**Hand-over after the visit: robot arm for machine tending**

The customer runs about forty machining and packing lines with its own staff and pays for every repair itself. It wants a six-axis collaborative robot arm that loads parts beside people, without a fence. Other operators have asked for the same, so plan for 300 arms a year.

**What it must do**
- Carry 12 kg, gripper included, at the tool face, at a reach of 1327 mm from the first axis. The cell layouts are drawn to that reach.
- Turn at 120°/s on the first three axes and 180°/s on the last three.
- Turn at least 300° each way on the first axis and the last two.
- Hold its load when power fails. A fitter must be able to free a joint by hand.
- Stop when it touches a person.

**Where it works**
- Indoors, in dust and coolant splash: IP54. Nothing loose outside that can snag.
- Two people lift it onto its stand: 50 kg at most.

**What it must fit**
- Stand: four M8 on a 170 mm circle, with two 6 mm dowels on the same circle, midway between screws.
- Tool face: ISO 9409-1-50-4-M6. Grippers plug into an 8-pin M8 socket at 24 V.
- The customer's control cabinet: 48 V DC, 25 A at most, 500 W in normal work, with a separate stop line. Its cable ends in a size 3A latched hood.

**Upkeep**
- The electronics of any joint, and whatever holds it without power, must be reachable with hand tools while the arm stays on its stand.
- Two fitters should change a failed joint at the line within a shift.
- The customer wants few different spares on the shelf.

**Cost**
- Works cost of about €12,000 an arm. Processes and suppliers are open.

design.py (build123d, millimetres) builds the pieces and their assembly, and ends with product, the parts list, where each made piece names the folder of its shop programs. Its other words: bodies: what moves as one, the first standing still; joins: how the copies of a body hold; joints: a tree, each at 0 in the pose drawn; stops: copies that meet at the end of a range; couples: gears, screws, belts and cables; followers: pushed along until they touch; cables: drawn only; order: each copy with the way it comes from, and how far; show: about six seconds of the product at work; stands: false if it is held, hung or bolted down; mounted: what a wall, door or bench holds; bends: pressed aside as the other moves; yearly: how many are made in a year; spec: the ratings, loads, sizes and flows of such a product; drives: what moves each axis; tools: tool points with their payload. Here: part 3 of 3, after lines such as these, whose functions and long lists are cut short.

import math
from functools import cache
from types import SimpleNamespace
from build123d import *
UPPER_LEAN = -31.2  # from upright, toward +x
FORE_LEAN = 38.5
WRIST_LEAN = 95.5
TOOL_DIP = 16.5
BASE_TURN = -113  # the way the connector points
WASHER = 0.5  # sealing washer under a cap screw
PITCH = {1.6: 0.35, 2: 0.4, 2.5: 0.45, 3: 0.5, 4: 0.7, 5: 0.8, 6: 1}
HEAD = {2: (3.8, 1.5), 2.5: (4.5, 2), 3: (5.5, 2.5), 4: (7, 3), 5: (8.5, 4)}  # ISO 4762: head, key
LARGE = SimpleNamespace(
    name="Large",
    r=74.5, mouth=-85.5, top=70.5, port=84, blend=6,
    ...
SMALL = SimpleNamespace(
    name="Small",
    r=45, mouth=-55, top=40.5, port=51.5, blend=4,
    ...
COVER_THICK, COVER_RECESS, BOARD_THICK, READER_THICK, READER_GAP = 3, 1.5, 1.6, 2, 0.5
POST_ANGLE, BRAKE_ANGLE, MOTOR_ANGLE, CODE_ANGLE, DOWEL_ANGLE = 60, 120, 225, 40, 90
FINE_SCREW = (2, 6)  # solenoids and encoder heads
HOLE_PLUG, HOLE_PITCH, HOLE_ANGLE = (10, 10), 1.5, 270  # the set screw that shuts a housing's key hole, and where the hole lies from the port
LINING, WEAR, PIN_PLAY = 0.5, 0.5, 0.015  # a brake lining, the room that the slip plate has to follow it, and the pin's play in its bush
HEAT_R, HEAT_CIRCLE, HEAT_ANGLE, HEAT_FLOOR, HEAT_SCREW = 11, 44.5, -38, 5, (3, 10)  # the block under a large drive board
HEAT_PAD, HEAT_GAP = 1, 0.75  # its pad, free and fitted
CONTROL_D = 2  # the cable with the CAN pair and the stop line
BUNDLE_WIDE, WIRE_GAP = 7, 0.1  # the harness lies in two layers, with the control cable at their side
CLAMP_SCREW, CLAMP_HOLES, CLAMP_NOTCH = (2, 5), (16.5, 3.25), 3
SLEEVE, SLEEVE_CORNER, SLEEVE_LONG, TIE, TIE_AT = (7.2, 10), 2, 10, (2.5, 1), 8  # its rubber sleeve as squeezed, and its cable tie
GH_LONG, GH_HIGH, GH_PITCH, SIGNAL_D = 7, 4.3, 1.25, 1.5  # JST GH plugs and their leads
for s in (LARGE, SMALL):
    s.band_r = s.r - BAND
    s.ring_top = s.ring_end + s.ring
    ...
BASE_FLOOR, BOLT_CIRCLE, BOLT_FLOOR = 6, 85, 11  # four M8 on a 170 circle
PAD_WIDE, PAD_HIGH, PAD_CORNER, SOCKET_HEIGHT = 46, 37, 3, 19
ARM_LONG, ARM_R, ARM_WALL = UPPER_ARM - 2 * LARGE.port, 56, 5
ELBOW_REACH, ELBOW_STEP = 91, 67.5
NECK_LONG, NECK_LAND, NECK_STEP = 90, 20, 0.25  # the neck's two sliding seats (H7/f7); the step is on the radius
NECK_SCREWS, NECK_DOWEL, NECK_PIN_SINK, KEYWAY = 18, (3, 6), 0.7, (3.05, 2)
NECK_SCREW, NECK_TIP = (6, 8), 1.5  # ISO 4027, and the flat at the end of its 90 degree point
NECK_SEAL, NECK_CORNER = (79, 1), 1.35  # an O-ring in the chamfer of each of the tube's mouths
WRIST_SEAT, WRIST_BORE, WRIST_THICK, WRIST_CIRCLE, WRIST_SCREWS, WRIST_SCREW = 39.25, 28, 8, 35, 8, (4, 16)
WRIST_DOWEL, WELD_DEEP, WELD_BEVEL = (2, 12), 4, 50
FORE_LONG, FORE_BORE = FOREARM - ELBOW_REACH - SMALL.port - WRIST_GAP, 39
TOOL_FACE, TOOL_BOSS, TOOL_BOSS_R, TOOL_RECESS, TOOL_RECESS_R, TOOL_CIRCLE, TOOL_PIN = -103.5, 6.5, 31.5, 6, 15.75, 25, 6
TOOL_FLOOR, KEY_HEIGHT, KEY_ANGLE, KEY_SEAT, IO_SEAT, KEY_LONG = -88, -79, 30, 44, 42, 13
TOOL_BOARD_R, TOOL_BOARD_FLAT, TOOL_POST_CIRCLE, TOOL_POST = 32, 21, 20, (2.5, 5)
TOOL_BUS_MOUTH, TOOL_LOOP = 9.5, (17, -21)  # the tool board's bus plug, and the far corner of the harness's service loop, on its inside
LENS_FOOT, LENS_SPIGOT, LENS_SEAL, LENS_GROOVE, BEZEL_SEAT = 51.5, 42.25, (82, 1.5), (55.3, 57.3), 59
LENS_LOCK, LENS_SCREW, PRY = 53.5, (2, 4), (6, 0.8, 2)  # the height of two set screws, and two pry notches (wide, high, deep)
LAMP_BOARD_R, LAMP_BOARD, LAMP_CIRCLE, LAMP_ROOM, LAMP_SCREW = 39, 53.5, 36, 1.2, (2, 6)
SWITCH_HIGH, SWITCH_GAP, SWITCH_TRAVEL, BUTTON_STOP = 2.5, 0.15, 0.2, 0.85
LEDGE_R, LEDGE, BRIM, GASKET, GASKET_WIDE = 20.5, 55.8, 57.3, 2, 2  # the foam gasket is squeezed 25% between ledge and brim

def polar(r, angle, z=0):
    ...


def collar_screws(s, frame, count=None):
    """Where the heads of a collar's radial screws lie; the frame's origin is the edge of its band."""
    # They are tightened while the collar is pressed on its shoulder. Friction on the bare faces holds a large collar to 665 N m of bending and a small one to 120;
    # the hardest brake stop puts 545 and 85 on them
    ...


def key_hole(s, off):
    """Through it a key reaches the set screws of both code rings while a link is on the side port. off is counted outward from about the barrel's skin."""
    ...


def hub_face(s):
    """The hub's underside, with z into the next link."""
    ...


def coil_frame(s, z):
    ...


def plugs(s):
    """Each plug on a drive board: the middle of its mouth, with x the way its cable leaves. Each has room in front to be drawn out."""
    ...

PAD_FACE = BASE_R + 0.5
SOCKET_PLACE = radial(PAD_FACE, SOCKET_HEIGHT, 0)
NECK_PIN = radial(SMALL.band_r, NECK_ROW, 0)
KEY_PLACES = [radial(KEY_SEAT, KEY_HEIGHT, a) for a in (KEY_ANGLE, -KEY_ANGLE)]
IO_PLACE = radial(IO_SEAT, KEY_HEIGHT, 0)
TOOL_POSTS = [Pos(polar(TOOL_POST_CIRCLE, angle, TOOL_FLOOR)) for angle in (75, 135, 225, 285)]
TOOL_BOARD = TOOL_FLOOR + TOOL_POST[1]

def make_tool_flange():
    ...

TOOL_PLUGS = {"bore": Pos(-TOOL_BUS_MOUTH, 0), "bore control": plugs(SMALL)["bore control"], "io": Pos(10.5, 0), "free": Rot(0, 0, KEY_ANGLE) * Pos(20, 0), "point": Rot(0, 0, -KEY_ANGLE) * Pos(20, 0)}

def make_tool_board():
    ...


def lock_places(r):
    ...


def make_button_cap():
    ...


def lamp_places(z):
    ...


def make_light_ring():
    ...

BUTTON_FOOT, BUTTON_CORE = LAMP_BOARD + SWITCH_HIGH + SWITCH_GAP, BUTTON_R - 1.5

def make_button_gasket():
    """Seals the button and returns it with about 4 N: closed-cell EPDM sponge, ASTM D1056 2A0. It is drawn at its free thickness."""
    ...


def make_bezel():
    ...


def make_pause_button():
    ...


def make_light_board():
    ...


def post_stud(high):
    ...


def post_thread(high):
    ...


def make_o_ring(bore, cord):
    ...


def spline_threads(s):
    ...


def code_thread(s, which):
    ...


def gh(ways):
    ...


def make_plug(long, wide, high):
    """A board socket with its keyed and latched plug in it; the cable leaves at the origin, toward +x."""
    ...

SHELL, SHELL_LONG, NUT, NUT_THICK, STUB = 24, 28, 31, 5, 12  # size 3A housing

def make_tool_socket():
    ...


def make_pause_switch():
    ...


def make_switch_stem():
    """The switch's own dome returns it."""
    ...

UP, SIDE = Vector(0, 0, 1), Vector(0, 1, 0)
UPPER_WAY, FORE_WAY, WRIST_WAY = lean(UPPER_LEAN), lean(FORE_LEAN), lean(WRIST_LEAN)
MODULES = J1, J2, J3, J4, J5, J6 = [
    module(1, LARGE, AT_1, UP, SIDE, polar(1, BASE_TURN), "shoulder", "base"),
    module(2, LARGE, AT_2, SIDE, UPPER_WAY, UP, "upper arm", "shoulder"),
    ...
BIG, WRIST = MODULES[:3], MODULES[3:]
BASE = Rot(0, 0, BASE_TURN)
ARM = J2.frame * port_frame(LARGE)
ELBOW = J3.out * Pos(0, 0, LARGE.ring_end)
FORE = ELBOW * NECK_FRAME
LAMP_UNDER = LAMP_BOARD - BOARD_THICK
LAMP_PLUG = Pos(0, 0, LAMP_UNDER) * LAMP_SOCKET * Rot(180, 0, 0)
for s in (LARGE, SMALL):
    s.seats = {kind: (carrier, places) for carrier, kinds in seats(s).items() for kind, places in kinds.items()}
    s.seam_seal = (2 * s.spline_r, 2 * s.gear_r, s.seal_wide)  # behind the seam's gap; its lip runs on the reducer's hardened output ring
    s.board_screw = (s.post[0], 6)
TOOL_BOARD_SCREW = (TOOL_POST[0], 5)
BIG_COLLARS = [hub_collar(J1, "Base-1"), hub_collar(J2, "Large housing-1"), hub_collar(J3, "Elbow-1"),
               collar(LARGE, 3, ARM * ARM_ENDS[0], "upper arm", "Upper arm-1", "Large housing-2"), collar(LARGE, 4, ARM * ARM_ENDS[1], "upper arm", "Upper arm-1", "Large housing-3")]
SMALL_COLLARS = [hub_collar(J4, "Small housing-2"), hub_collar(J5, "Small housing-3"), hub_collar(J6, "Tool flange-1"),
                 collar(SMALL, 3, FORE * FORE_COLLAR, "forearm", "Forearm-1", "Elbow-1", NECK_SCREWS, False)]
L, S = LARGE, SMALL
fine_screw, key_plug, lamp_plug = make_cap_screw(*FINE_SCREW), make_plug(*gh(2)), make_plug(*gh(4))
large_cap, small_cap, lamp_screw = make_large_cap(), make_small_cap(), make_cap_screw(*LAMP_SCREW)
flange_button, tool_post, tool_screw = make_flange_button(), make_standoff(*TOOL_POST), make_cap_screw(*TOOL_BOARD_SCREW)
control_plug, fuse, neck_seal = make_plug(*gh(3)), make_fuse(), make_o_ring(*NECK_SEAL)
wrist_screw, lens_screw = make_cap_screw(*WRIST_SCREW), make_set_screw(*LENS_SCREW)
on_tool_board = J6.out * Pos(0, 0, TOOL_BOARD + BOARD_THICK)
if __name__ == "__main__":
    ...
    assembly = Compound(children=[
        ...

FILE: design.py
        *[j.frame * small_cap for j in WRIST[:2]],  # Small cap
        J6.frame * make_button_cap(),  # Button cap-1
        J6.frame * make_light_ring(),  # Light ring-1
        J6.frame * Pos(0, 0, sum(LENS_GROOVE) / 2) * make_o_ring(*LENS_SEAL),  # Light ring seal-1
        *[J6.frame * place * lens_screw for place in lock_places(S.r)],  # Light ring screw
        J6.frame * Pos(0, 0, LEDGE) * make_button_gasket(),  # Button gasket-1
        J6.frame * make_bezel(),  # Bezel-1
        J6.frame * make_pause_button(),  # Pause button-1
        J6.frame * Pos(0, 0, LAMP_UNDER) * make_light_board(),  # Light board-1
        J6.frame * Pos(0, 0, LAMP_BOARD) * make_pause_switch(),  # Pause switch-1
        J6.frame * Pos(0, 0, LAMP_BOARD) * make_switch_stem(),  # Switch stem-1
        *[J6.frame * place * lamp_screw for place in lamp_places(LAMP_UNDER)],  # Light board screw
        *[J6.frame * place * lamp_plug for place in (Pos(0, 0, S.board_top) * plugs(S)["lamp"], LAMP_PLUG)],  # Light plug
        J6.out * make_tool_flange(),  # Tool flange-1
        *[J6.out * place * flange_button for place in KEY_PLACES],  # Flange button
        J6.out * IO_PLACE * make_tool_socket(),  # Tool socket-1
        *[J6.out * place * tool_post for place in TOOL_POSTS],  # Tool board standoff
        J6.out * Pos(0, 0, TOOL_BOARD) * make_tool_board(),  # Tool board-1
        *[J6.out * Pos(0, 0, TOOL_POST[1] + BOARD_THICK) * place * tool_screw for place in TOOL_POSTS],  # Tool board screw
        on_tool_board * TOOL_PLUGS["bore"] * make_plug(*S.bus_plug),  # Tool bus plug-1
        on_tool_board * TOOL_PLUGS["bore control"] * control_plug,  # Tool control plug-1
        on_tool_board * TOOL_PLUGS["io"] * make_plug(*gh(8)),  # Tool signal plug-1
        *[on_tool_board * TOOL_PLUGS[name] * key_plug for name in ("free", "point")],  # Button plug
    ])


# ================================================================ the product
GREEN, SILVER = "#5bdc55 paint", "#c9cbce paint"
ALLOY, CASTING = "aluminium 6061-T6", "aluminium A356"  # the foundry delivers its castings heat-treated to T6
MEGA_FIT = "Molex Mega-Fit 2 x 2 connector 76825-0004, two contacts a pole, 40 A"
MICRO_FIT = "Molex Micro-Fit 3.0 2 x 3 connector 43045-0600, three contacts a pole, 25 A"
CONTROL_PLUG = "JST GH 3-way connector, 1 A"


def made(name, material, finish, **more):
    return {name: {"folder": name.lower().replace(" ", "_"), "material": material, "finish": finish, **more}}


def bought(name, what, finish, material, grams, **more):
    return {name: {"bought": what, "finish": finish, "material": material, "grams": grams, **more}}


def standard(name, norm, size):
    return {name: {"bought": f"{norm}{size[0]}x{size[1]}"}}


def thread(male, d, start, end, pitch=None):
    return {"male": male, "d": d, "pitch": pitch or PITCH[d], "from": list(start), "to": list(end)}


def standoff(name, m, high):
    return bought(name, f"hex standoff M{m} x {high}, male and female", "brass", "brass", round(high * m / 16, 1),
                  threads=[thread(True, m, (0, 0, 0), (0, 0, -post_stud(high))), thread(False, m, (0, 0, high), (0, 0, high - post_thread(high)))])


def module_pieces(s):
    n, pick = s.name, lambda large, small: large if s is LARGE else small
    reducer = f"strain wave reducer, hollow hat type, size {pick(32, 17)}, {s.ratio}:1, with crossed-roller output bearing"
    motor = pick("frameless servo motor 115 x 26, 48 V, 4 N m, 20 A", "frameless servo motor 60 x 14, 48 V, 0.6 N m, 4.8 A")
    solenoid = f"spring-return brake solenoid {2 * s.coil_r} x {s.coil}, 48 V {pick(4, 2)} W, in a steel can, with a hardened plunger nose"
    encoder = f"dual absolute magnetic encoder {2 * s.code_r} mm, 20 bit, 5 V, with a non-volatile turn counter"
    spring = (f"crest-to-crest wave spring {s.slip_spring[0]} x {s.slip_spring[1]}, {s.spring_turns} turns of {s.spring_strip} strip, "
              f"free length {s.spring_free}, {s.slip_force} N at {s.slip_spring[2]} mm")
    size = lambda three: " x ".join(map(str, three))
    threads = lambda kinds: [thread(False, h.tap, p.position, (p * Pos(0, 0, -h.thread)).position) for h in kinds for p in h.places]
    out = (made(f"{n} housing", CASTING, GREEN, inside="aluminium") | made(f"{n} cap", ALLOY, "aluminium") | made(f"{n} band", "stainless spring steel 301", "aluminium", flexible=True)
           | made(f"{n} output hub", "aluminium 7075-T6", "aluminium") | made(f"{n} cable tube", "alloy steel 42CrMo4", "blackened steel") | made(f"{n} motor casing", ALLOY, "aluminium")
           | made(f"{n} front plate", ALLOY, "aluminium") | made(f"{n} motor shaft", "alloy steel 42CrMo4", "steel") | made(f"{n} brake hub", "steel C45", "blackened steel")
           | made(f"{n} brake star", "wear steel 450 HB", "blackened steel") | made(f"{n} slip plate", "stainless steel 304", "steel") | made(f"{n} brake cover", ALLOY, "aluminium")
           | made(f"{n} drive board", "FR4", "green plastic") | made(f"{n} port ring", ALLOY, "chrome")
           | bought(f"{n} flexspline", reducer, "steel", "steel", pick(190, 40)) | bought(f"{n} circular spline", reducer, "steel", "steel", pick(640, 110), threads=threads(spline_threads(s)))
           | bought(f"{n} wave generator", reducer, "steel", "steel", pick(360, 50))
           | bought(f"{n} output bearing outer", reducer, "blackened steel", "steel", pick(920, 210)) | bought(f"{n} output bearing inner", reducer, "steel", "steel", pick(620, 130))
           | bought(f"{n} stator", motor, "copper", "steel", pick(1000, 190)) | bought(f"{n} rotor", motor, "blackened steel", "steel", pick(330, 60))
           | bought(f"{n} solenoid", solenoid, "#2b5fb0 paint", "steel", pick(28, 10)) | bought(f"{n} brake pin", solenoid, "steel", "steel", pick(7, 2))
           | bought(f"{n} encoder head", encoder, "black plastic", "PBT", pick(10, 3))
           | bought(f"{n} motor code ring", encoder, "blackened steel", "steel", pick(20, 5), threads=threads(code_thread(s, "motor")))
           | bought(f"{n} output code ring", encoder, "blackened steel", "steel", pick(36, 9), threads=threads(code_thread(s, "output")))
           | bought(f"{n} seam seal", f"radial shaft seal {size(s.seam_seal)} NBR, low friction", "black rubber", "rubber NBR", pick(45, 14))
           | bought(f"{n} shaft seal", f"radial shaft seal {size(s.front_seal)} NBR", "black rubber", "rubber NBR", pick(5, 2))
           | bought(f"{n} tube seal", f"radial shaft seal {size(s.tube_seal)} NBR", "black rubber", "rubber NBR", pick(3, 1))
           | bought(f"{n} slip spring", spring, "steel", "spring steel", pick(9.7, 1.5))
           | bought(f"{n} brake lining", f"friction lining {2 * s.star_bore:g} x {2 * s.disc_r:g} x {LINING}, organic, dry friction 0.35", "#5a4632 plastic", "phenolic laminate", pick(0.7, 0.2))
           | bought(f"{n} pin bush", f"hardened bush DIN 179 A {s.pin_d} x {s.bush[1]}", "steel", "steel", pick(2.9, 1.3))
           | bought(f"{n} lead bush", f"cable grommet for a {s.lead_d} mm lead, EPDM", "black rubber", "rubber EPDM", pick(0.2, 0.1))
           | bought(f"{n} cap washer", f"sealing washer M{s.cap_screw[0]} x {HEAD[s.cap_screw[0]][0]} x {WASHER}, nylon", "white plastic", "PA6", 0.02)
           | bought(f"{n} harness grommet", f"membrane grommet for a {2 * s.board_hole:g} mm hole, slit, EPDM", "black rubber", "rubber EPDM", pick(1.2, 0.4))
           | bought(f"{n} wave spring", f"wave spring washer for a {s.rear_bearing[1]} mm bearing seat", "blackened steel", "spring steel", 1, flexible=True)
           | bought(f"{n} bus plug", pick(MEGA_FIT, MICRO_FIT), "black plastic", "PA6", pick(9, 3)) | bought(f"{n} control plug", CONTROL_PLUG, "white plastic", "PA6", 0.4)
           | bought(f"{n} motor plug", pick("Molex Mega-Fit 2 x 3 connector, two contacts a phase, 40 A", "Molex Micro-Fit 1 x 3 connector, 8.5 A"), "black plastic", "PA6", pick(13, 2))
           | bought(f"{n} brake plug", "JST GH 2-way connector, 1 A", "white plastic", "PA6", 0.3) | bought(f"{n} encoder plug", "JST GH 6-way connector, 1 A", "white plastic", "PA6", 0.5)
           | standard(f"{n} cap seal", "ORING ", s.cap_seal) | standard(f"{n} link seal", "ORING ", s.link_seal) | standoff(f"{n} standoff", *s.post)
           | standard(f"{n} casing dowel", "ISO2338 ", s.dowel) | standard(f"{n} link dowel", "ISO2338 ", s.dowel) | standard(f"{n} cover dowel", "ISO2338 ", s.cover_dowel)
           | standard(f"{n} ring screw", "ISO10642 M", s.ring_screw) | standard(f"{n} key hole plug", "ISO4026 M", HOLE_PLUG))
    for kind, screw in s.code_screws.items():
        out |= standard(f"{n} {kind} code screw", "ISO4026 M", screw)
    for kind, screw in (("reducer", s.gear_screw), ("hub", s.out_screw), ("wave", s.wave_screw), ("slip", s.slip_screw), ("foot", FINE_SCREW), ("board", s.board_screw), ("cap", s.cap_screw)):
        out |= standard(f"{n} {kind} screw", "ISO4762 M", screw)
    for kind, number, bearing, grams in (("front", pick(6808, 6804), s.front_bearing, pick(33, 18)), ("rear", pick(6807, 6803), s.rear_bearing, pick(29, 8)), ("tube", pick(6705, 6701), s.tube_bearing, pick(7, 3))):
        for race, share in (("inner", 0.35), ("outer", 0.65)):
            out |= bought(f"{n} {kind} bearing {race}", f"ball bearing {number}-2RS C3, {size(bearing)}", "steel", "steel", round(grams * share, 1))
    return out


def every(j, *kinds):
    """The names of a module's copies of these kinds. J3's bore carries the wrist's thinner wires, so its grommet is a piece of its own."""
    return ["Elbow harness grommet-1" if j is J3 and kind == "harness grommet" else f"{j.s.name} {kind}-{j.k * len(j.s.seats[kind][1]) + i + 1}"
            for kind in kinds for i in range(len(j.s.seats[kind][1]))]


def one(j, kind):
    return every(j, kind)[0]


def numbered(name, count):
    return [f"{name}-{i + 1}" for i in range(count)]


def collar_names(c):
    first = c.k * c.s.ring_screws
    screws = [f"{c.s.name} ring screw-{first + i + 1}" for i in range(c.count)] if c.dowel else numbered("Neck screw", c.count)
    return screws, f"{c.s.name} band-{c.k + 1}", f"{c.s.name} link dowel-{c.k + 1}"


def seal_name(c):
    return f"{c.s.name} link seal-{c.k + 1}" if c.dowel else "Neck seal-1"


def clamp_names(j):
    """A harness clamp, its screws, its sleeve and its tie. From J3 on the harness has the wrist's thinner wires."""
    rubber = f"Arm harness sleeve-{j.n}" if j.n < 3 else f"Wrist harness sleeve-{j.n - 2}"
    return f"Harness clamp-{j.n}", numbered("Harness clamp screw", 2 * j.n)[-2:], rubber, f"Harness tie-{j.n}"


def cap_name(j):
    return "Button cap-1" if j is J6 else f"{j.s.name} cap-{j.k + 1}"


LAMP_SCREWS, TOOL_STANDOFFS, TOOL_SCREWS = numbered("Light board screw", 3), numbered("Tool board standoff", 4), numbered("Tool board screw", 4)
WRIST_BOLTS, LENS_SCREWS, FUSES = numbered("Wrist screw", WRIST_SCREWS), numbered("Light ring screw", 2), ["Bus fuse-1", "Bus fuse-2", "Wrist fuse-1"]
TOOL_SOCKETS = ["Tool bus plug-1", "Tool control plug-1", "Tool signal plug-1", "Button plug-1", "Button plug-2"]


def sockets(j):
    return every(j, "bus plug", "control plug", "motor plug", "brake plug", "encoder plug", *["fuse holder"] * (j.s is LARGE)) + ["Light plug-1"] * (j is J6)


bodies = {"base": ["Base-1", "Base connector-1", "Connector latch-1"], "shoulder": [], "upper arm": ["Upper arm-1"], "wrist 1": [],
          "forearm": ["Elbow-1", "Forearm-1", "Neck dowel-1", "Wrist flange-1", "Wrist dowel-1", "Neck seal-2", *WRIST_BOLTS],
          "pause": ["Pause button-1"], "stem": ["Switch stem-1"],
          "wrist 2": ["Light ring-1", "Light ring seal-1", "Button gasket-1", "Bezel-1", "Light board-1", "Pause switch-1", "Light plug-1", "Light plug-2", *LAMP_SCREWS, *LENS_SCREWS],
          "flange": ["Tool flange-1", "Flange button-1", "Flange button-2", "Tool socket-1", "Tool board-1", *TOOL_STANDOFFS, *TOOL_SCREWS, *TOOL_SOCKETS]}
joins = [["Wrist flange-1", "Forearm-1", "weld"], ["Wrist dowel-1", "Small housing-1", "press"], ["Neck dowel-1", "Forearm-1", "press"],
         ["Light ring seal-1", "Button cap-1", "press"], ["Light ring seal-1", "Light ring-1", "press"], ["Bezel-1", "Light ring-1", "glue"],
         ["Pause switch-1", "Light board-1", "solder"], ["Light plug-2", "Light board-1", "solder"], *[[plug, "Tool board-1", "solder"] for plug in TOOL_SOCKETS]]
for j in MODULES:
    bodies[j.shell].append(cap_name(j))
    for kind, (carrier, _) in j.s.seats.items():
        bodies.setdefault(getattr(j, carrier), []).extend(every(j, kind))
    joins += [[one(j, a), one(j, b), how] for a, b, how in (
        ("port ring", "housing", "glue"), ("stator", "motor casing", "glue"), ("rotor", "motor shaft", "glue"), ("rear bearing outer", "motor casing", "glue"),
        ("casing dowel", "housing", "press"), ("shaft seal", "front plate", "press"), ("tube seal", "motor shaft", "press"),
        ("front bearing outer", "front plate", "press"), ("front bearing inner", "motor shaft", "press"), ("rear bearing inner", "motor shaft", "press"), ("brake hub", "motor shaft", "press"),
        ("tube bearing outer", "brake hub", "press"), ("tube bearing inner", "cable tube", "press"), ("cable tube", "output hub", "glue"),
        ("seam seal", "housing", "press"), ("cover dowel", "motor casing", "press"), ("pin bush", "brake cover", "press"), ("lead bush", "brake cover", "press"),
        ("harness grommet", "drive board", "press"))]
    joins += [[lining, one(j, "brake star"), "glue"] for lining in every(j, "brake lining")] + [[plug, one(j, "drive board"), "solder"] for plug in sockets(j)]
    bracket, screws, rubber, tie = clamp_names(j)
    bodies[j.output] += [bracket, *screws, rubber, tie]
    joins += [[tie, bracket, "tie"], [tie, rubber, "tie"]]
for j, fuse_name in zip(BIG, FUSES):
    bodies[j.shell].append(fuse_name)
    joins += [[fuse_name, one(j, "fuse holder"), "press"], [one(j, "heat pad"), one(j, "heat block"), "glue"]]
for c in BIG_COLLARS + SMALL_COLLARS:
    screws, strip, dowel = collar_names(c)
    bodies[c.link] += [*screws, strip, seal_name(c), *[dowel] * c.dowel]
    joins += [[strip, c.over, "clamp"], *[[dowel, c.on, "press"]] * c.dowel]


def xyz(vector):
    return [round(v, 4) for v in vector]


def z_of(place):
    return Plane(place).z_dir


BENDS = [-90 - BASE_TURN, UPPER_LEAN, FORE_LEAN - UPPER_LEAN, FORE_LEAN - WRIST_LEAN, -TOOL_DIP, 0]
TRAVELS = [360, 175, 175, 175, 360, 360]  # each way; J2 and J4 run from -85 to 265 degrees
joints, couples, stops, drives = [], [], [], []
for j, bend, travel in zip(MODULES, BENDS, TRAVELS):
    on, moves = (j.output, j.shell) if j.n < 3 else (j.shell, j.output)
    line = {"at": xyz(j.at), "axis": xyz(j.axis)}
    latch = [one(j, "brake pin"), one(j, "solenoid")]
    joints += [{"name": f"J{j.n}", "type": "hinge", "on": on, "moves": moves, **line, "range": [round(-travel - bend, 1), round(travel - bend, 1)]},
               {"name": j.rotor, "type": "hinge", "on": j.shell, "moves": j.rotor, **line},
               {"name": j.pin, "type": "slide", "on": j.shell, "moves": j.pin, "at": xyz((j.frame * coil_frame(j.s, j.s.deck)).position), "axis": xyz(-j.axis), "range": [0, j.s.stroke], "holds_by": latch}]
    stops += [{"joint": j.pin, "at": end, "between": latch} for end in (0, j.s.stroke)]
    couples.append({"follows": j.rotor, "drive": f"J{j.n}", "ratio": j.s.ratio * (-1 if j.n < 3 else 1), "between": [one(j, "wave generator"), one(j, "flexspline" if j.n < 3 else "circular spline")], "unit": True})
    drives.append({"joint": f"J{j.n}", "by": [one(j, "stator"), one(j, "rotor")], "rated": j.s.rated, "peak": j.s.peak, "speed": j.s.speed, "brake": True})
next(joint for joint in joints if joint["name"] == "J4")["after"] = {"J5": TOOL_DIP - 180}  # the tool turns away from the forearm first
push = {"type": "slide", "on": "wrist 2", "at": xyz(J6.at + J6.axis * BUTTON_FOOT), "axis": xyz(-J6.axis)}
joints += [{"name": "pause", "moves": "pause", **push, "range": [0, SWITCH_GAP + SWITCH_TRAVEL], "holds_by": ["Pause button-1", "Button gasket-1"]},
           {"name": "stem", "moves": "stem", **push, "range": [0, SWITCH_TRAVEL]}]
followers = [{"joint": "stem", "between": ["Switch stem-1", "Pause button-1"], "toward": -1}]
# Past the click the board gives, until the button lands on the ledge; the range ends at the click
stops += [{"joint": "pause", "at": 0, "between": ["Pause button-1", "Bezel-1"]}, {"joint": "pause", "at": SWITCH_GAP + SWITCH_TRAVEL, "between": ["Pause button-1", "Switch stem-1"]},
          {"joint": "stem", "at": SWITCH_TRAVEL, "between": ["Switch stem-1", "Pause switch-1"]}]


# ---------------------------------------------------------------- order of assembly
def put(names, way=UP, travel=30, **more):
    return {"put": [names] if isinstance(names, str) else names, "from": xyz(way), "travel": travel, **more}


def group(name, *steps):
    return {"group": name, "steps": list(steps)}


def module_steps(j):
    """The motor cartridge, the reducer and the hub with its tube go in at the mouth; cover, encoder and board at the cap's end.
    The tube's bearing is pressed into the loose brake hub, on an anvil, and that hub onto the shaft while the shaft's nose can be backed.
    The tube is pressed into its bearing to a depth stop, while a sleeve through the open cap's end backs the inner ring. So no press force passes through balls."""
    s, n, long = j.s, f"J{j.n}", j.s.crown - j.s.ring_end
    front = lambda *kinds, travel=long: put([name for kind in kinds for name in ([f"@{n} {kind[1:]}"] if kind[0] == "@" else every(j, kind))], -j.axis, travel)
    rear = lambda *kinds, travel=long / 2: {**front(*kinds, travel=travel), "from": xyz(j.axis)}
    side = lambda kind: put(every(j, kind), Plane(j.frame).x_dir, s.code_r)
    (lower, upper), (under, over) = every(j, "brake lining"), every(j, "slip plate")
    bracket, screws, rubber, tie = clamp_names(j)
    heat, fuse = ([rear("heat block"), rear("heat screw"), rear("heat pad")], [put(FUSES[j.k], j.axis)]) if s is LARGE else ([], [])
    return [
        group(f"{n} stator", front("motor casing"), rear("cover dowel"), front("wave spring"), front("stator")),
        group(f"{n} rotor", rear("front plate"), rear("shaft seal"), rear("front bearing outer", "front bearing inner"), front("motor shaft"), front("tube seal"),
              rear("rotor"), rear("rear bearing outer", "rear bearing inner")),
        group(f"{n} star", rear("brake star"), put(lower, -j.axis), put(upper, j.axis)),
        group(f"{n} brake hub", rear("brake hub"), rear("tube bearing outer", "tube bearing inner")),
        group(f"{n} motor", front("@stator"), front("@rotor"), rear("@brake hub"), rear("@star"), put(under, j.axis), rear("slip spring"), put(over, j.axis), rear("slip screw")),
        group(f"{n} output", front("output hub"), rear("cable tube")),
        group(f"{n} cover", rear("brake cover"), rear("pin bush"), rear("lead bush"), *heat),
        group(f"{n} board", rear("drive board"), rear("harness grommet"), put(sockets(j), j.axis), *fuse),
        group(n, front("housing"), side("port ring"), front("casing dowel"), front("@motor"),
              front("flexspline", "output bearing outer", "output bearing inner", "circular spline", "wave generator"), front("reducer screw"), front("wave screw"),
              front("seam seal"), front("@output"), front("hub screw"), rear("@cover"), rear("standoff"),
              rear("motor code ring"), side("motor code screw"), rear("encoder head"), rear("output code ring"), side("output code screw"), rear("solenoid", "brake pin"),
              rear("foot screw"), rear("@board"), rear("board screw"), put(every(j, "key hole plug"), z_of(j.frame * key_hole(s, 0))), put(bracket, -j.axis), put(screws, -j.axis), put(rubber, -j.axis), {"put": [tie], "in_place": "tied"})]


def collar_steps(c, comes, way):
    """way 1: the collar comes onto the spigot that is there; -1: the spigot comes into the collar."""
    screws, strip, dowel = collar_names(c)
    axis, travel = z_of(c.place), 40 if c.dowel else NECK_LONG + 10
    return [*[put(dowel, axis)] * (c.dowel and way > 0), put(seal_name(c), axis * way, travel), put(comes, axis * way, travel),
            *[put(name, z_of(place)) for name, place in zip(screws, collar_screws(c.s, c.place, c.count))], {"put": [strip], "in_place": "opened"}]


def closed(j):
    return [put(one(j, "cap seal"), j.axis), put(cap_name(j), j.axis, 45), put(every(j, "cap washer"), j.axis, 45), put(every(j, "cap screw"), j.axis, 45)]


B1, B2, B3, B4, B5 = BIG_COLLARS
S1, S2, S3, S4 = SMALL_COLLARS
order = [step for j in MODULES for step in module_steps(j)]
for c, j in ((B5, J3), (S1, J5), (S2, J6)):
    next(step for step in order if step["group"] == f"J{j.n}")["steps"].append(put(collar_names(c)[2], z_of(c.place)))
order += [
    group("tool board", put("Tool board-1"), put(TOOL_SOCKETS, J6.axis)),
    group("flange", put("Tool flange-1"), put(collar_names(S3)[2], J6.axis), put(TOOL_STANDOFFS, J6.axis, 45), put("@tool board", J6.axis, 45), put(TOOL_SCREWS, J6.axis, 45),
          *[put(name, z_of(J6.out * place)) for name, place in zip(("Flange button-1", "Flange button-2", "Tool socket-1"), (*KEY_PLACES, IO_PLACE))]),
    group("J6 with flange", put("@J6"), *collar_steps(S3, "@flange", -1)),
    group("light board", put("Light board-1"), put(["Pause switch-1", "Switch stem-1"], J6.axis), put("Light plug-2", -J6.axis)),
    group("light", put("Light ring-1"), put("Light ring seal-1", -J6.axis), put("@light board", -J6.axis), put(LAMP_SCREWS, -J6.axis),
          put("Button gasket-1", J6.axis), put("Pause button-1", J6.axis), put("Bezel-1", J6.axis)),
    group("elbow", put("Elbow-1"), put(collar_names(B3)[2], J3.axis)),
    group("forearm tube", put("Forearm-1"), put("Wrist flange-1", FORE_WAY)),
    group("forearm", put("@J4"), put("Wrist dowel-1", -FORE_WAY), put("Neck seal-2", -FORE_WAY), put("@forearm tube", -FORE_WAY, 40), put(WRIST_BOLTS, -FORE_WAY, FORE_LONG + 20),
          put("Neck dowel-1", z_of(FORE * NECK_PIN))),
    put("Base-1"), put(["Base connector-1", "Connector latch-1"], z_of(BASE * SOCKET_PLACE)),
    *collar_steps(B1, "@J1", 1), *collar_steps(B2, "@J2", 1), *collar_steps(B4, "Upper arm-1", 1), *collar_steps(B5, "@J3", -1), *collar_steps(B3, "@elbow", -1),
    *collar_steps(S4, "@forearm", 1), *collar_steps(S1, "@J5", -1), *collar_steps(S2, "@J6 with flange", -1),
    *[step for j in MODULES for step in closed(j)], put("@light", J6.axis), *[put(name, z_of(J6.frame * place)) for name, place in zip(LENS_SCREWS, lock_places(SMALL.r))]]


# ---------------------------------------------------------------- cables
def stop(body, place, point, way):
    plane = Plane(place)
    return body, plane.from_local_coords(Vector(point)), plane.from_local_coords(Vector(way)) - plane.origin


def bend_of(body, place, start, way, toward, r, angle=90):
    """Points along an arc that leaves start along way and turns toward the other direction."""
    start, way, toward = Vector(start), Vector(way), Vector(toward)
    turns = [math.radians(a) for a in range(0, angle + 1, 45)]
    return [stop(body, place, start + way * r * math.sin(t) + toward * r * (1 - math.cos(t)), way * math.cos(t) + toward * math.sin(t)) for t in turns]


def run(body, place, corners, r):
    """Points along a lead that goes from corner to corner, each rounded to r."""
    corners = [Vector(corner) for corner in corners]
    ways = [(b - a).normalized() for a, b in zip(corners, corners[1:])]
    points = [(corners[0], ways[0])]
    for corner, a, b in zip(corners[1:], ways, ways[1:]):
        turn, toward = math.radians(a.get_angle(b)), (b - a * a.dot(b)).normalized()
        start = corner - a * r * math.tan(turn / 2)
        points += [(start + a * r * math.sin(t) + toward * r * (1 - math.cos(t)), a * math.cos(t) + toward * math.sin(t)) for t in (0, turn / 2, turn)]
    points.append((corners[-1], ways[-1]))
    return [stop(body, place, *here) for before, here in zip([None, *points], points) if not before or (here[0] - before[0]).length > 1]


def back(points):
    return [(body, point, -way) for body, point, way in points[::-1]]


def cable(d, colour, points):
    return {"d": d, "finish": f"{colour} rubber", "through": [[body, xyz(point), xyz(way)] for body, point, way in points]}


X, Y, Z = Vector(1, 0, 0), Vector(0, 1, 0), Vector(0, 0, 1)
SLEEVE_END = TIE_AT + SLEEVE_LONG / 2


def wires(s):
    """The wires of a section. In the bundle each lies at u across the layers and v along them; k is its column in the plug."""
    pitch, edge = s.wire_d + WIRE_GAP, (BUNDLE_WIDE - WIRE_GAP) / 2
    power = [SimpleNamespace(colour=colour, d=s.wire_d, layer=layer, k=k, u=(layer - 0.5) * pitch, v=s.wire_d / 2 - edge + k * pitch)
             for layer, colour in enumerate(("red", "black")) for k in range(len(s.bus_columns))]
    return power + [SimpleNamespace(colour="green", d=CONTROL_D, layer=None, k=-1, u=0, v=edge - CONTROL_D / 2)]


def lead_start(s, plug, w, z):
    """Where a wire leaves its plug on a board whose top lies at z. The wrist's thin wires leave J3's large plug three to a contact."""
    if w.layer is None:
        return (plugs(s)[f"{plug} control"] * Pos(0, 0, z + GH_HIGH / 2)).position
    y = s.bus_columns[w.k] if w.d == s.wire_d else s.bus_columns[0] + (w.k - 1) * w.d
    return (plugs(s)[plug] * Pos(0, y, z + s.bus_rows[w.layer])).position


def through_bore(j, w, side=1):
    """From the board down the cable tube, where it twists freely, and through the clamp; side -1 lays the bundle the other way round there."""
    start, clamp = lead_start(j.s, "bore", w, j.s.board_top), j.out * hub_face(j.s)
    return (run(j.shell, j.frame, [start, (w.u, w.v, start.Z), (w.u, w.v, j.s.code)], 3 * w.d)
            + [stop(j.output, clamp, (side * w.u, side * w.v, z), Z) for z in (0, SLEEVE_END)])


def through_port(j, w):
    """From the board down beside the motor casing, and into the side port."""
    s, y, start = j.s, j.s.risers[w.k], lead_start(j.s, "port", w, j.s.board_top)
    top, foot = (r + w.u for r in s.riser)
    turn = [(start.X, y, start.Z)] * bool(w.layer is not None and s.port_plug[2])
    return run(j.shell, j.frame, [start, *turn, (math.sqrt(top * top - y * y), y, start.Z), (foot, w.v, w.u), (s.port + s.ring - SLEEVE_END - 2, w.v, w.u)], 3 * w.d)


def arm_harness(w):
    """One wire's three sections from the base to J3."""
    base = [stop("base", BASE, (PAD_FACE - STUB, -w.v, SOCKET_HEIGHT + w.u), -X), *bend_of("base", BASE, (20 + w.u, -w.v, SOCKET_HEIGHT + w.u), -X, Z, 20)]
    half_turn = [stop("upper arm", ARM, (w.u + 2 * w.v, 0, ARM_LONG / 2), Z)]
    return [base + back(through_bore(J1, w)), through_port(J1, w) + back(through_bore(J2, w)), through_port(J2, w) + half_turn + back(through_port(J3, w))]


def service_loop(w):
    """From J6's sleeve once round half of the flange's room, over the signal plugs, and down to the tool board.
    Each lead is 75 long or more: the flange is plugged in and unplugged 60 off its seat, and the loop folds back into the room as it goes home."""
    top, r = TOOL_BOARD + BOARD_THICK, 3 * w.d
    if w.layer is None:
        end = TOOL_PLUGS["bore control"].position + Z * (top + GH_HIGH / 2)
        turn = Vector(end.X, 0, end.Z)
    else:
        end = TOOL_PLUGS["bore"].position + Vector(0, SMALL.bus_columns[w.k], top + SMALL.bus_rows[w.layer])
        turn = end + X * (r + w.k * (w.d + WIRE_GAP))
    start, out = SMALL.ring_top - SLEEVE_END, wires(SMALL)[-1].v - w.v
    x, y, z = TOOL_LOOP[0] + out, TOOL_LOOP[1] - out, start - 3 * CONTROL_D + w.u
    return run("flange", J6.out, [(w.u, -w.v, start), (w.u, -w.v, z), (x, -w.v, z), (x, y, z), (turn.X, y, z), turn, end], r)[1:]


def wrist_harness(w):
    """One wire's four sections from J3 to the tool board."""
    elbow = bend_of("forearm", ELBOW, (-w.u, w.v, 60 - ELBOW_STEP - w.u), -Z, X, 60)
    return [through_bore(J3, w, -1) + elbow + back(through_port(J4, w)), through_bore(J4, w) + back(through_port(J5, w)),
            through_bore(J5, w) + back(through_port(J6, w)), through_bore(J6, w) + service_loop(w)]


def lamp_lead(k):
    """One of four cores, in a half loop round the cap's room: the light ring lifts 70 before they are taut, so that a hand reaches their plug."""
    out = (k - 1.5) * GH_PITCH
    low = plugs(SMALL)["lamp"].position + Vector(0, out, SMALL.board_top + GH_HIGH / 2)
    high = LAMP_PLUG.position - Vector(0, out, GH_HIGH / 2)
    loop = [stop("wrist 2", J6.frame, polar(r + out, angle, low.Z + (high.Z - low.Z) * share), polar(1, angle + 90, rise))
            for r, angle, share, rise in ((31, 125, 0.35, 0.3), (29, 180, 0.8, 0.05), (27, 235, 1, 0))]
    return cable(1, "white", [stop("wrist 2", J6.frame, low, -X), *loop, stop("wrist 2", J6.frame, high, X)])


def module_leads(j):
    s, at = j.s, lambda point, way: stop(j.shell, j.frame, point, way)
    low, out = s.board_top + GH_HIGH / 2, polar(1, CODE_ANGLE)
    motor, r = polar(s.lead_circle, MOTOR_ANGLE), 3.2 * s.lead_d
    coil, head = polar(s.pin_circle, BRAKE_ANGLE, low), s.reader + READER_THICK / 2
    return [cable(s.lead_d, "orange", [at(motor + Z * (s.stack[1] + s.winding), Z), *bend_of(j.shell, j.frame, motor + Z * (s.board_top + s.motor_plug[2] / 2 - r), Z, X, r)]),
            cable(SIGNAL_D, "blue", [at(coil + X * s.coil_r, X), at(plugs(s)["brake"].position + Z * low, X)]),
            cable(SIGNAL_D, "grey", [at(out * (s.code_r + 5) + Z * head, out), *bend_of(j.shell, j.frame, out * (s.loop - 0.5) + Z * head, out, Z, (low - head) / 2, 180)])]


def tool_lead(d, place, plug):
    inward = -z_of(place)
    return cable(d, "grey", [stop("flange", J6.out, place.position + inward * KEY_LONG, inward), stop("flange", J6.out, TOOL_PLUGS[plug].position + Z * (TOOL_BOARD + BOARD_THICK + GH_HIGH / 2), inward)])

# Rails
#   48 V   from the controller's cabinet at the base connector, from board to board by the red and black wires. 10 A usual; the controller plans each move within 25 A.
#          Up to J3: two wires of 14 AWG and two contacts a pole, 40 A; the 30 A fuses on the J1 and J2 boards carry 33 A for good, and open within minutes at 40.
#          Beyond: three wires of 18 AWG and three contacts a pole, 25 A, or 19.5 derated for a full plug; the 15 A fuse on the J3 board carries 16.5 A for good, and opens at 20.
#          In J3's plug the three share one 12 AWG contact (23 A). A 2 A fuse guards the tool board.
#          The wrist and the tool draw 12.6 A with all three axes at rated torque and full speed, and 19 A for the moment of a start.
#   Stop   48 V, 0.4 A, from the controller's safety relay, by the third core of the green cable. It alone feeds the six solenoids and enables each 12 V converter, and no bridge
#          can feed it: once it is open, the gates have no supply and the pins drop, whatever the bus or the firmware does.
#          The emergency stop is of category 1: the drives brake to rest, and after 0.5 s the relay opens this line and the 48 V. If the mains fail, the controller's capacitors last that long.
#   12 V   step-down converter on each drive board, 0.5 A: gate drivers, and the 5 V and 3.3 V supplies.
#   5 V    second step-down converter, 0.6 A: the encoder, and on J6 the light board. 3.3 V, 0.1 A: controller and CAN transceiver.
#   24 V   step-down converter on the tool board, 1 A: the M8 socket's supply and its two outputs.
# Loads and inputs
#   Motors J1 to J3 (26 A peak a phase) and J4 to J6 (7.5 A): the three half bridges of the module's drive board, by the orange lead to the motor plug.
#   Brake solenoids (48 V, 0.1 A): the stop line and the board's brake switch, by the blue lead.
#   Encoders: the controller's SPI port, by the grey lead. They keep their count of whole turns without power, for a joint that is moved by less than 90 degrees meanwhile.
#   CAN: the twisted pair in the green cable. Pause switch and lamps: the light board, by the four white wires to the J6 board.
#   Two flange buttons, two digital inputs, two outputs and the analogue input: the tool board, by three short leads.
# The harness is fine-strand ETFE wire, with 15 of slack for the twist between each grommet and clamp. Its sections are crimped and tested beforehand.
# Their power contacts pass sleeve, tube and grommet and then go into their plug, as a motor's do when its module is built
# So every plug is on before the collars are joined. As each closes, a cord draws the plugs through the side port and up the board's notch
cables = [*[cable(w.d, w.colour, points) for s, sections in ((LARGE, arm_harness), (SMALL, wrist_harness)) for w in wires(s) for points in sections(w)],
          *[lead for j in MODULES for lead in module_leads(j)], *[lamp_lead(k) for k in range(4)],
          tool_lead(3, IO_PLACE, "io"), tool_lead(SIGNAL_D, KEY_PLACES[0], "free"), tool_lead(SIGNAL_D, KEY_PLACES[1], "point")]

CONNECTOR = "size 3A bulkhead connector with latch, M20, 5 contacts, 48 V 40 A"
SWITCH = "tactile switch PTS810, 16 V 50 mA"
TOOL_POINT = (J6.out * Pos(0, 0, TOOL_FACE)).position
product = {
    "name": "Six-axis collaborative robot arm, 12 kg",
    "yearly": 300,
    "pieces": (made("Base", CASTING, SILVER) | made("Upper arm", CASTING, SILVER) | made("Elbow", CASTING, SILVER) | made("Forearm", ALLOY, "aluminium")
               | module_pieces(LARGE) | module_pieces(SMALL)
               | made("Wrist flange", ALLOY, "aluminium") | standard("Wrist screw", "ISO4762 M", WRIST_SCREW) | standard("Wrist dowel", "ISO2338 ", WRIST_DOWEL) | standard("Neck dowel", "ISO2338 ", NECK_DOWEL)
               | bought("Neck screw", f"cone-point set screw ISO 4027 M{NECK_SCREW[0]} x {NECK_SCREW[1]}, 45H", "blackened steel", "steel", 1.1,
                        threads=[thread(True, NECK_SCREW[0], (0, 0, 0), (0, 0, -NECK_SCREW[1]))])
               | made("Harness clamp", "stainless steel 304", "steel") | standard("Harness clamp screw", "ISO4762 M", CLAMP_SCREW)
               | bought("Arm harness sleeve", f"silicone sleeve, bore 6, {SLEEVE_LONG} long", "black rubber", "silicone", 0.4)
               | bought("Wrist harness sleeve", f"silicone sleeve, bore 5, {SLEEVE_LONG} long", "black rubber", "silicone", 0.5)
               | bought("Elbow harness grommet", f"membrane grommet for a {2 * LARGE.board_hole} mm hole, slit {SMALL.bundle[0]:g} x {BUNDLE_WIDE}, EPDM", "black rubber", "rubber EPDM", 1.2)
               | bought("Harness tie", f"cable tie {TIE[0]} x 100, heat-stabilised nylon", "black plastic", "PA6", 0.2)
               | made("Large heat block", ALLOY, "aluminium") | standard("Large heat screw", "ISO4762 M", HEAT_SCREW)
               | bought("Large heat pad", f"self-adhesive thermal gap pad {2 * HEAT_R - 1} x {HEAT_PAD}, 3 W/mK", "#8fa6c4 rubber", "silicone", 1)
               | bought("Large fuse holder", "mini blade fuse holder Keystone 3568, 30 A", "black plastic", "PA6", 1.5)
               | bought("Bus fuse", "mini blade fuse 58 V 30 A", "green plastic", "PA6", 0.6) | bought("Wrist fuse", "mini blade fuse 58 V 15 A", "blue plastic", "PA6", 0.6)
               | made("Tool flange", ALLOY, "aluminium") | made("Tool board", "FR4", "green plastic") | made("Button cap", ALLOY, "aluminium") | made("Light ring", "PC", "#eeeef8 plastic")
               | made("Bezel", ALLOY, "aluminium") | made("Pause button", "acetal (POM)", "black plastic") | made("Light board", "FR4", "green plastic")
               | made("Button gasket", "foam", "black rubber") | standard("Light ring seal", "ORING ", LENS_SEAL) | standard("Neck seal", "ORING ", NECK_SEAL) | standard("Light ring screw", "ISO4026 M", LENS_SCREW)
               | bought("Base connector", CONNECTOR, "#cdbfb2 paint", "zinc", 70, threads=[thread(True, 20, (0, 0, 0), (0, 0, -STUB), 1.5)]) | bought("Connector latch", CONNECTOR, "#cdbfb2 paint", "steel", 12)
               | bought("Flange button", "sealed push button M12, 24 V 0.1 A", "steel", "stainless steel", 7, threads=[thread(True, 12, (0, 0, 0), (0, 0, -KEY_LONG), 0.75)])
               | bought("Tool socket", "M8 panel socket, 8 pins, 30 V 1.5 A", "steel", "brass", 7, threads=[thread(True, 10, (0, 0, 0), (0, 0, -KEY_LONG), 0.75)])
               | bought("Pause switch", SWITCH, "black plastic", "PA6", 0.1) | bought("Switch stem", SWITCH, "white plastic", "PA6", 0.01)
               | bought("Tool bus plug", MICRO_FIT, "black plastic", "PA6", 3) | bought("Tool control plug", CONTROL_PLUG, "white plastic", "PA6", 0.4)
               | bought("Tool signal plug", "JST GH 8-way connector, 1 A", "white plastic", "PA6", 0.6)
               | bought("Button plug", "JST GH 2-way connector, 1 A", "white plastic", "PA6", 0.3) | bought("Light plug", "JST GH 4-way connector, 1 A", "white plastic", "PA6", 0.4)
               | standoff("Tool board standoff", *TOOL_POST) | standard("Tool board screw", "ISO4762 M", TOOL_BOARD_SCREW) | standard("Light board screw", "ISO4762 M", LAMP_SCREW)),
    "bodies": bodies, "joins": joins, "joints": joints, "stops": stops, "followers": followers, "bends": [["Button gasket-1", "Pause button-1"]],
    "couples": couples, "drives": drives, "order": order, "cables": cables,
    "tools": [{"on": "Tool flange-1", "at": xyz(TOOL_POINT), "payload_kg": 12}],
    "show": [{"move": {"J1": -30, "J2": 60, "J3": 25, "J4": 90.5, "J5": -73.5, "J6": -180}, "seconds": 1.4},
             {"move": {"J2": 35, "J3": 15, "J4": 55.5, "J6": -90}, "seconds": 0.8},
             {"move": {"J1": 70, "J6": 90}, "seconds": 1.4},
             {"move": {"J2": 70, "J3": 5, "J4": 80.5, "J6": 180}, "seconds": 0.9},
             {"move": {f"J{j.n}": 0 for j in MODULES}, "seconds": 1.5}],
    "stands": False, "mounted": ["Base-1"],
    "spec": {"grams": 41000, "volts": 48, "watts": 500, "ip": 54, "mates": [["Base-1", f"PCD {2 * BOLT_CIRCLE}"], ["Tool flange-1", f"PCD {2 * TOOL_CIRCLE}"]]},
}
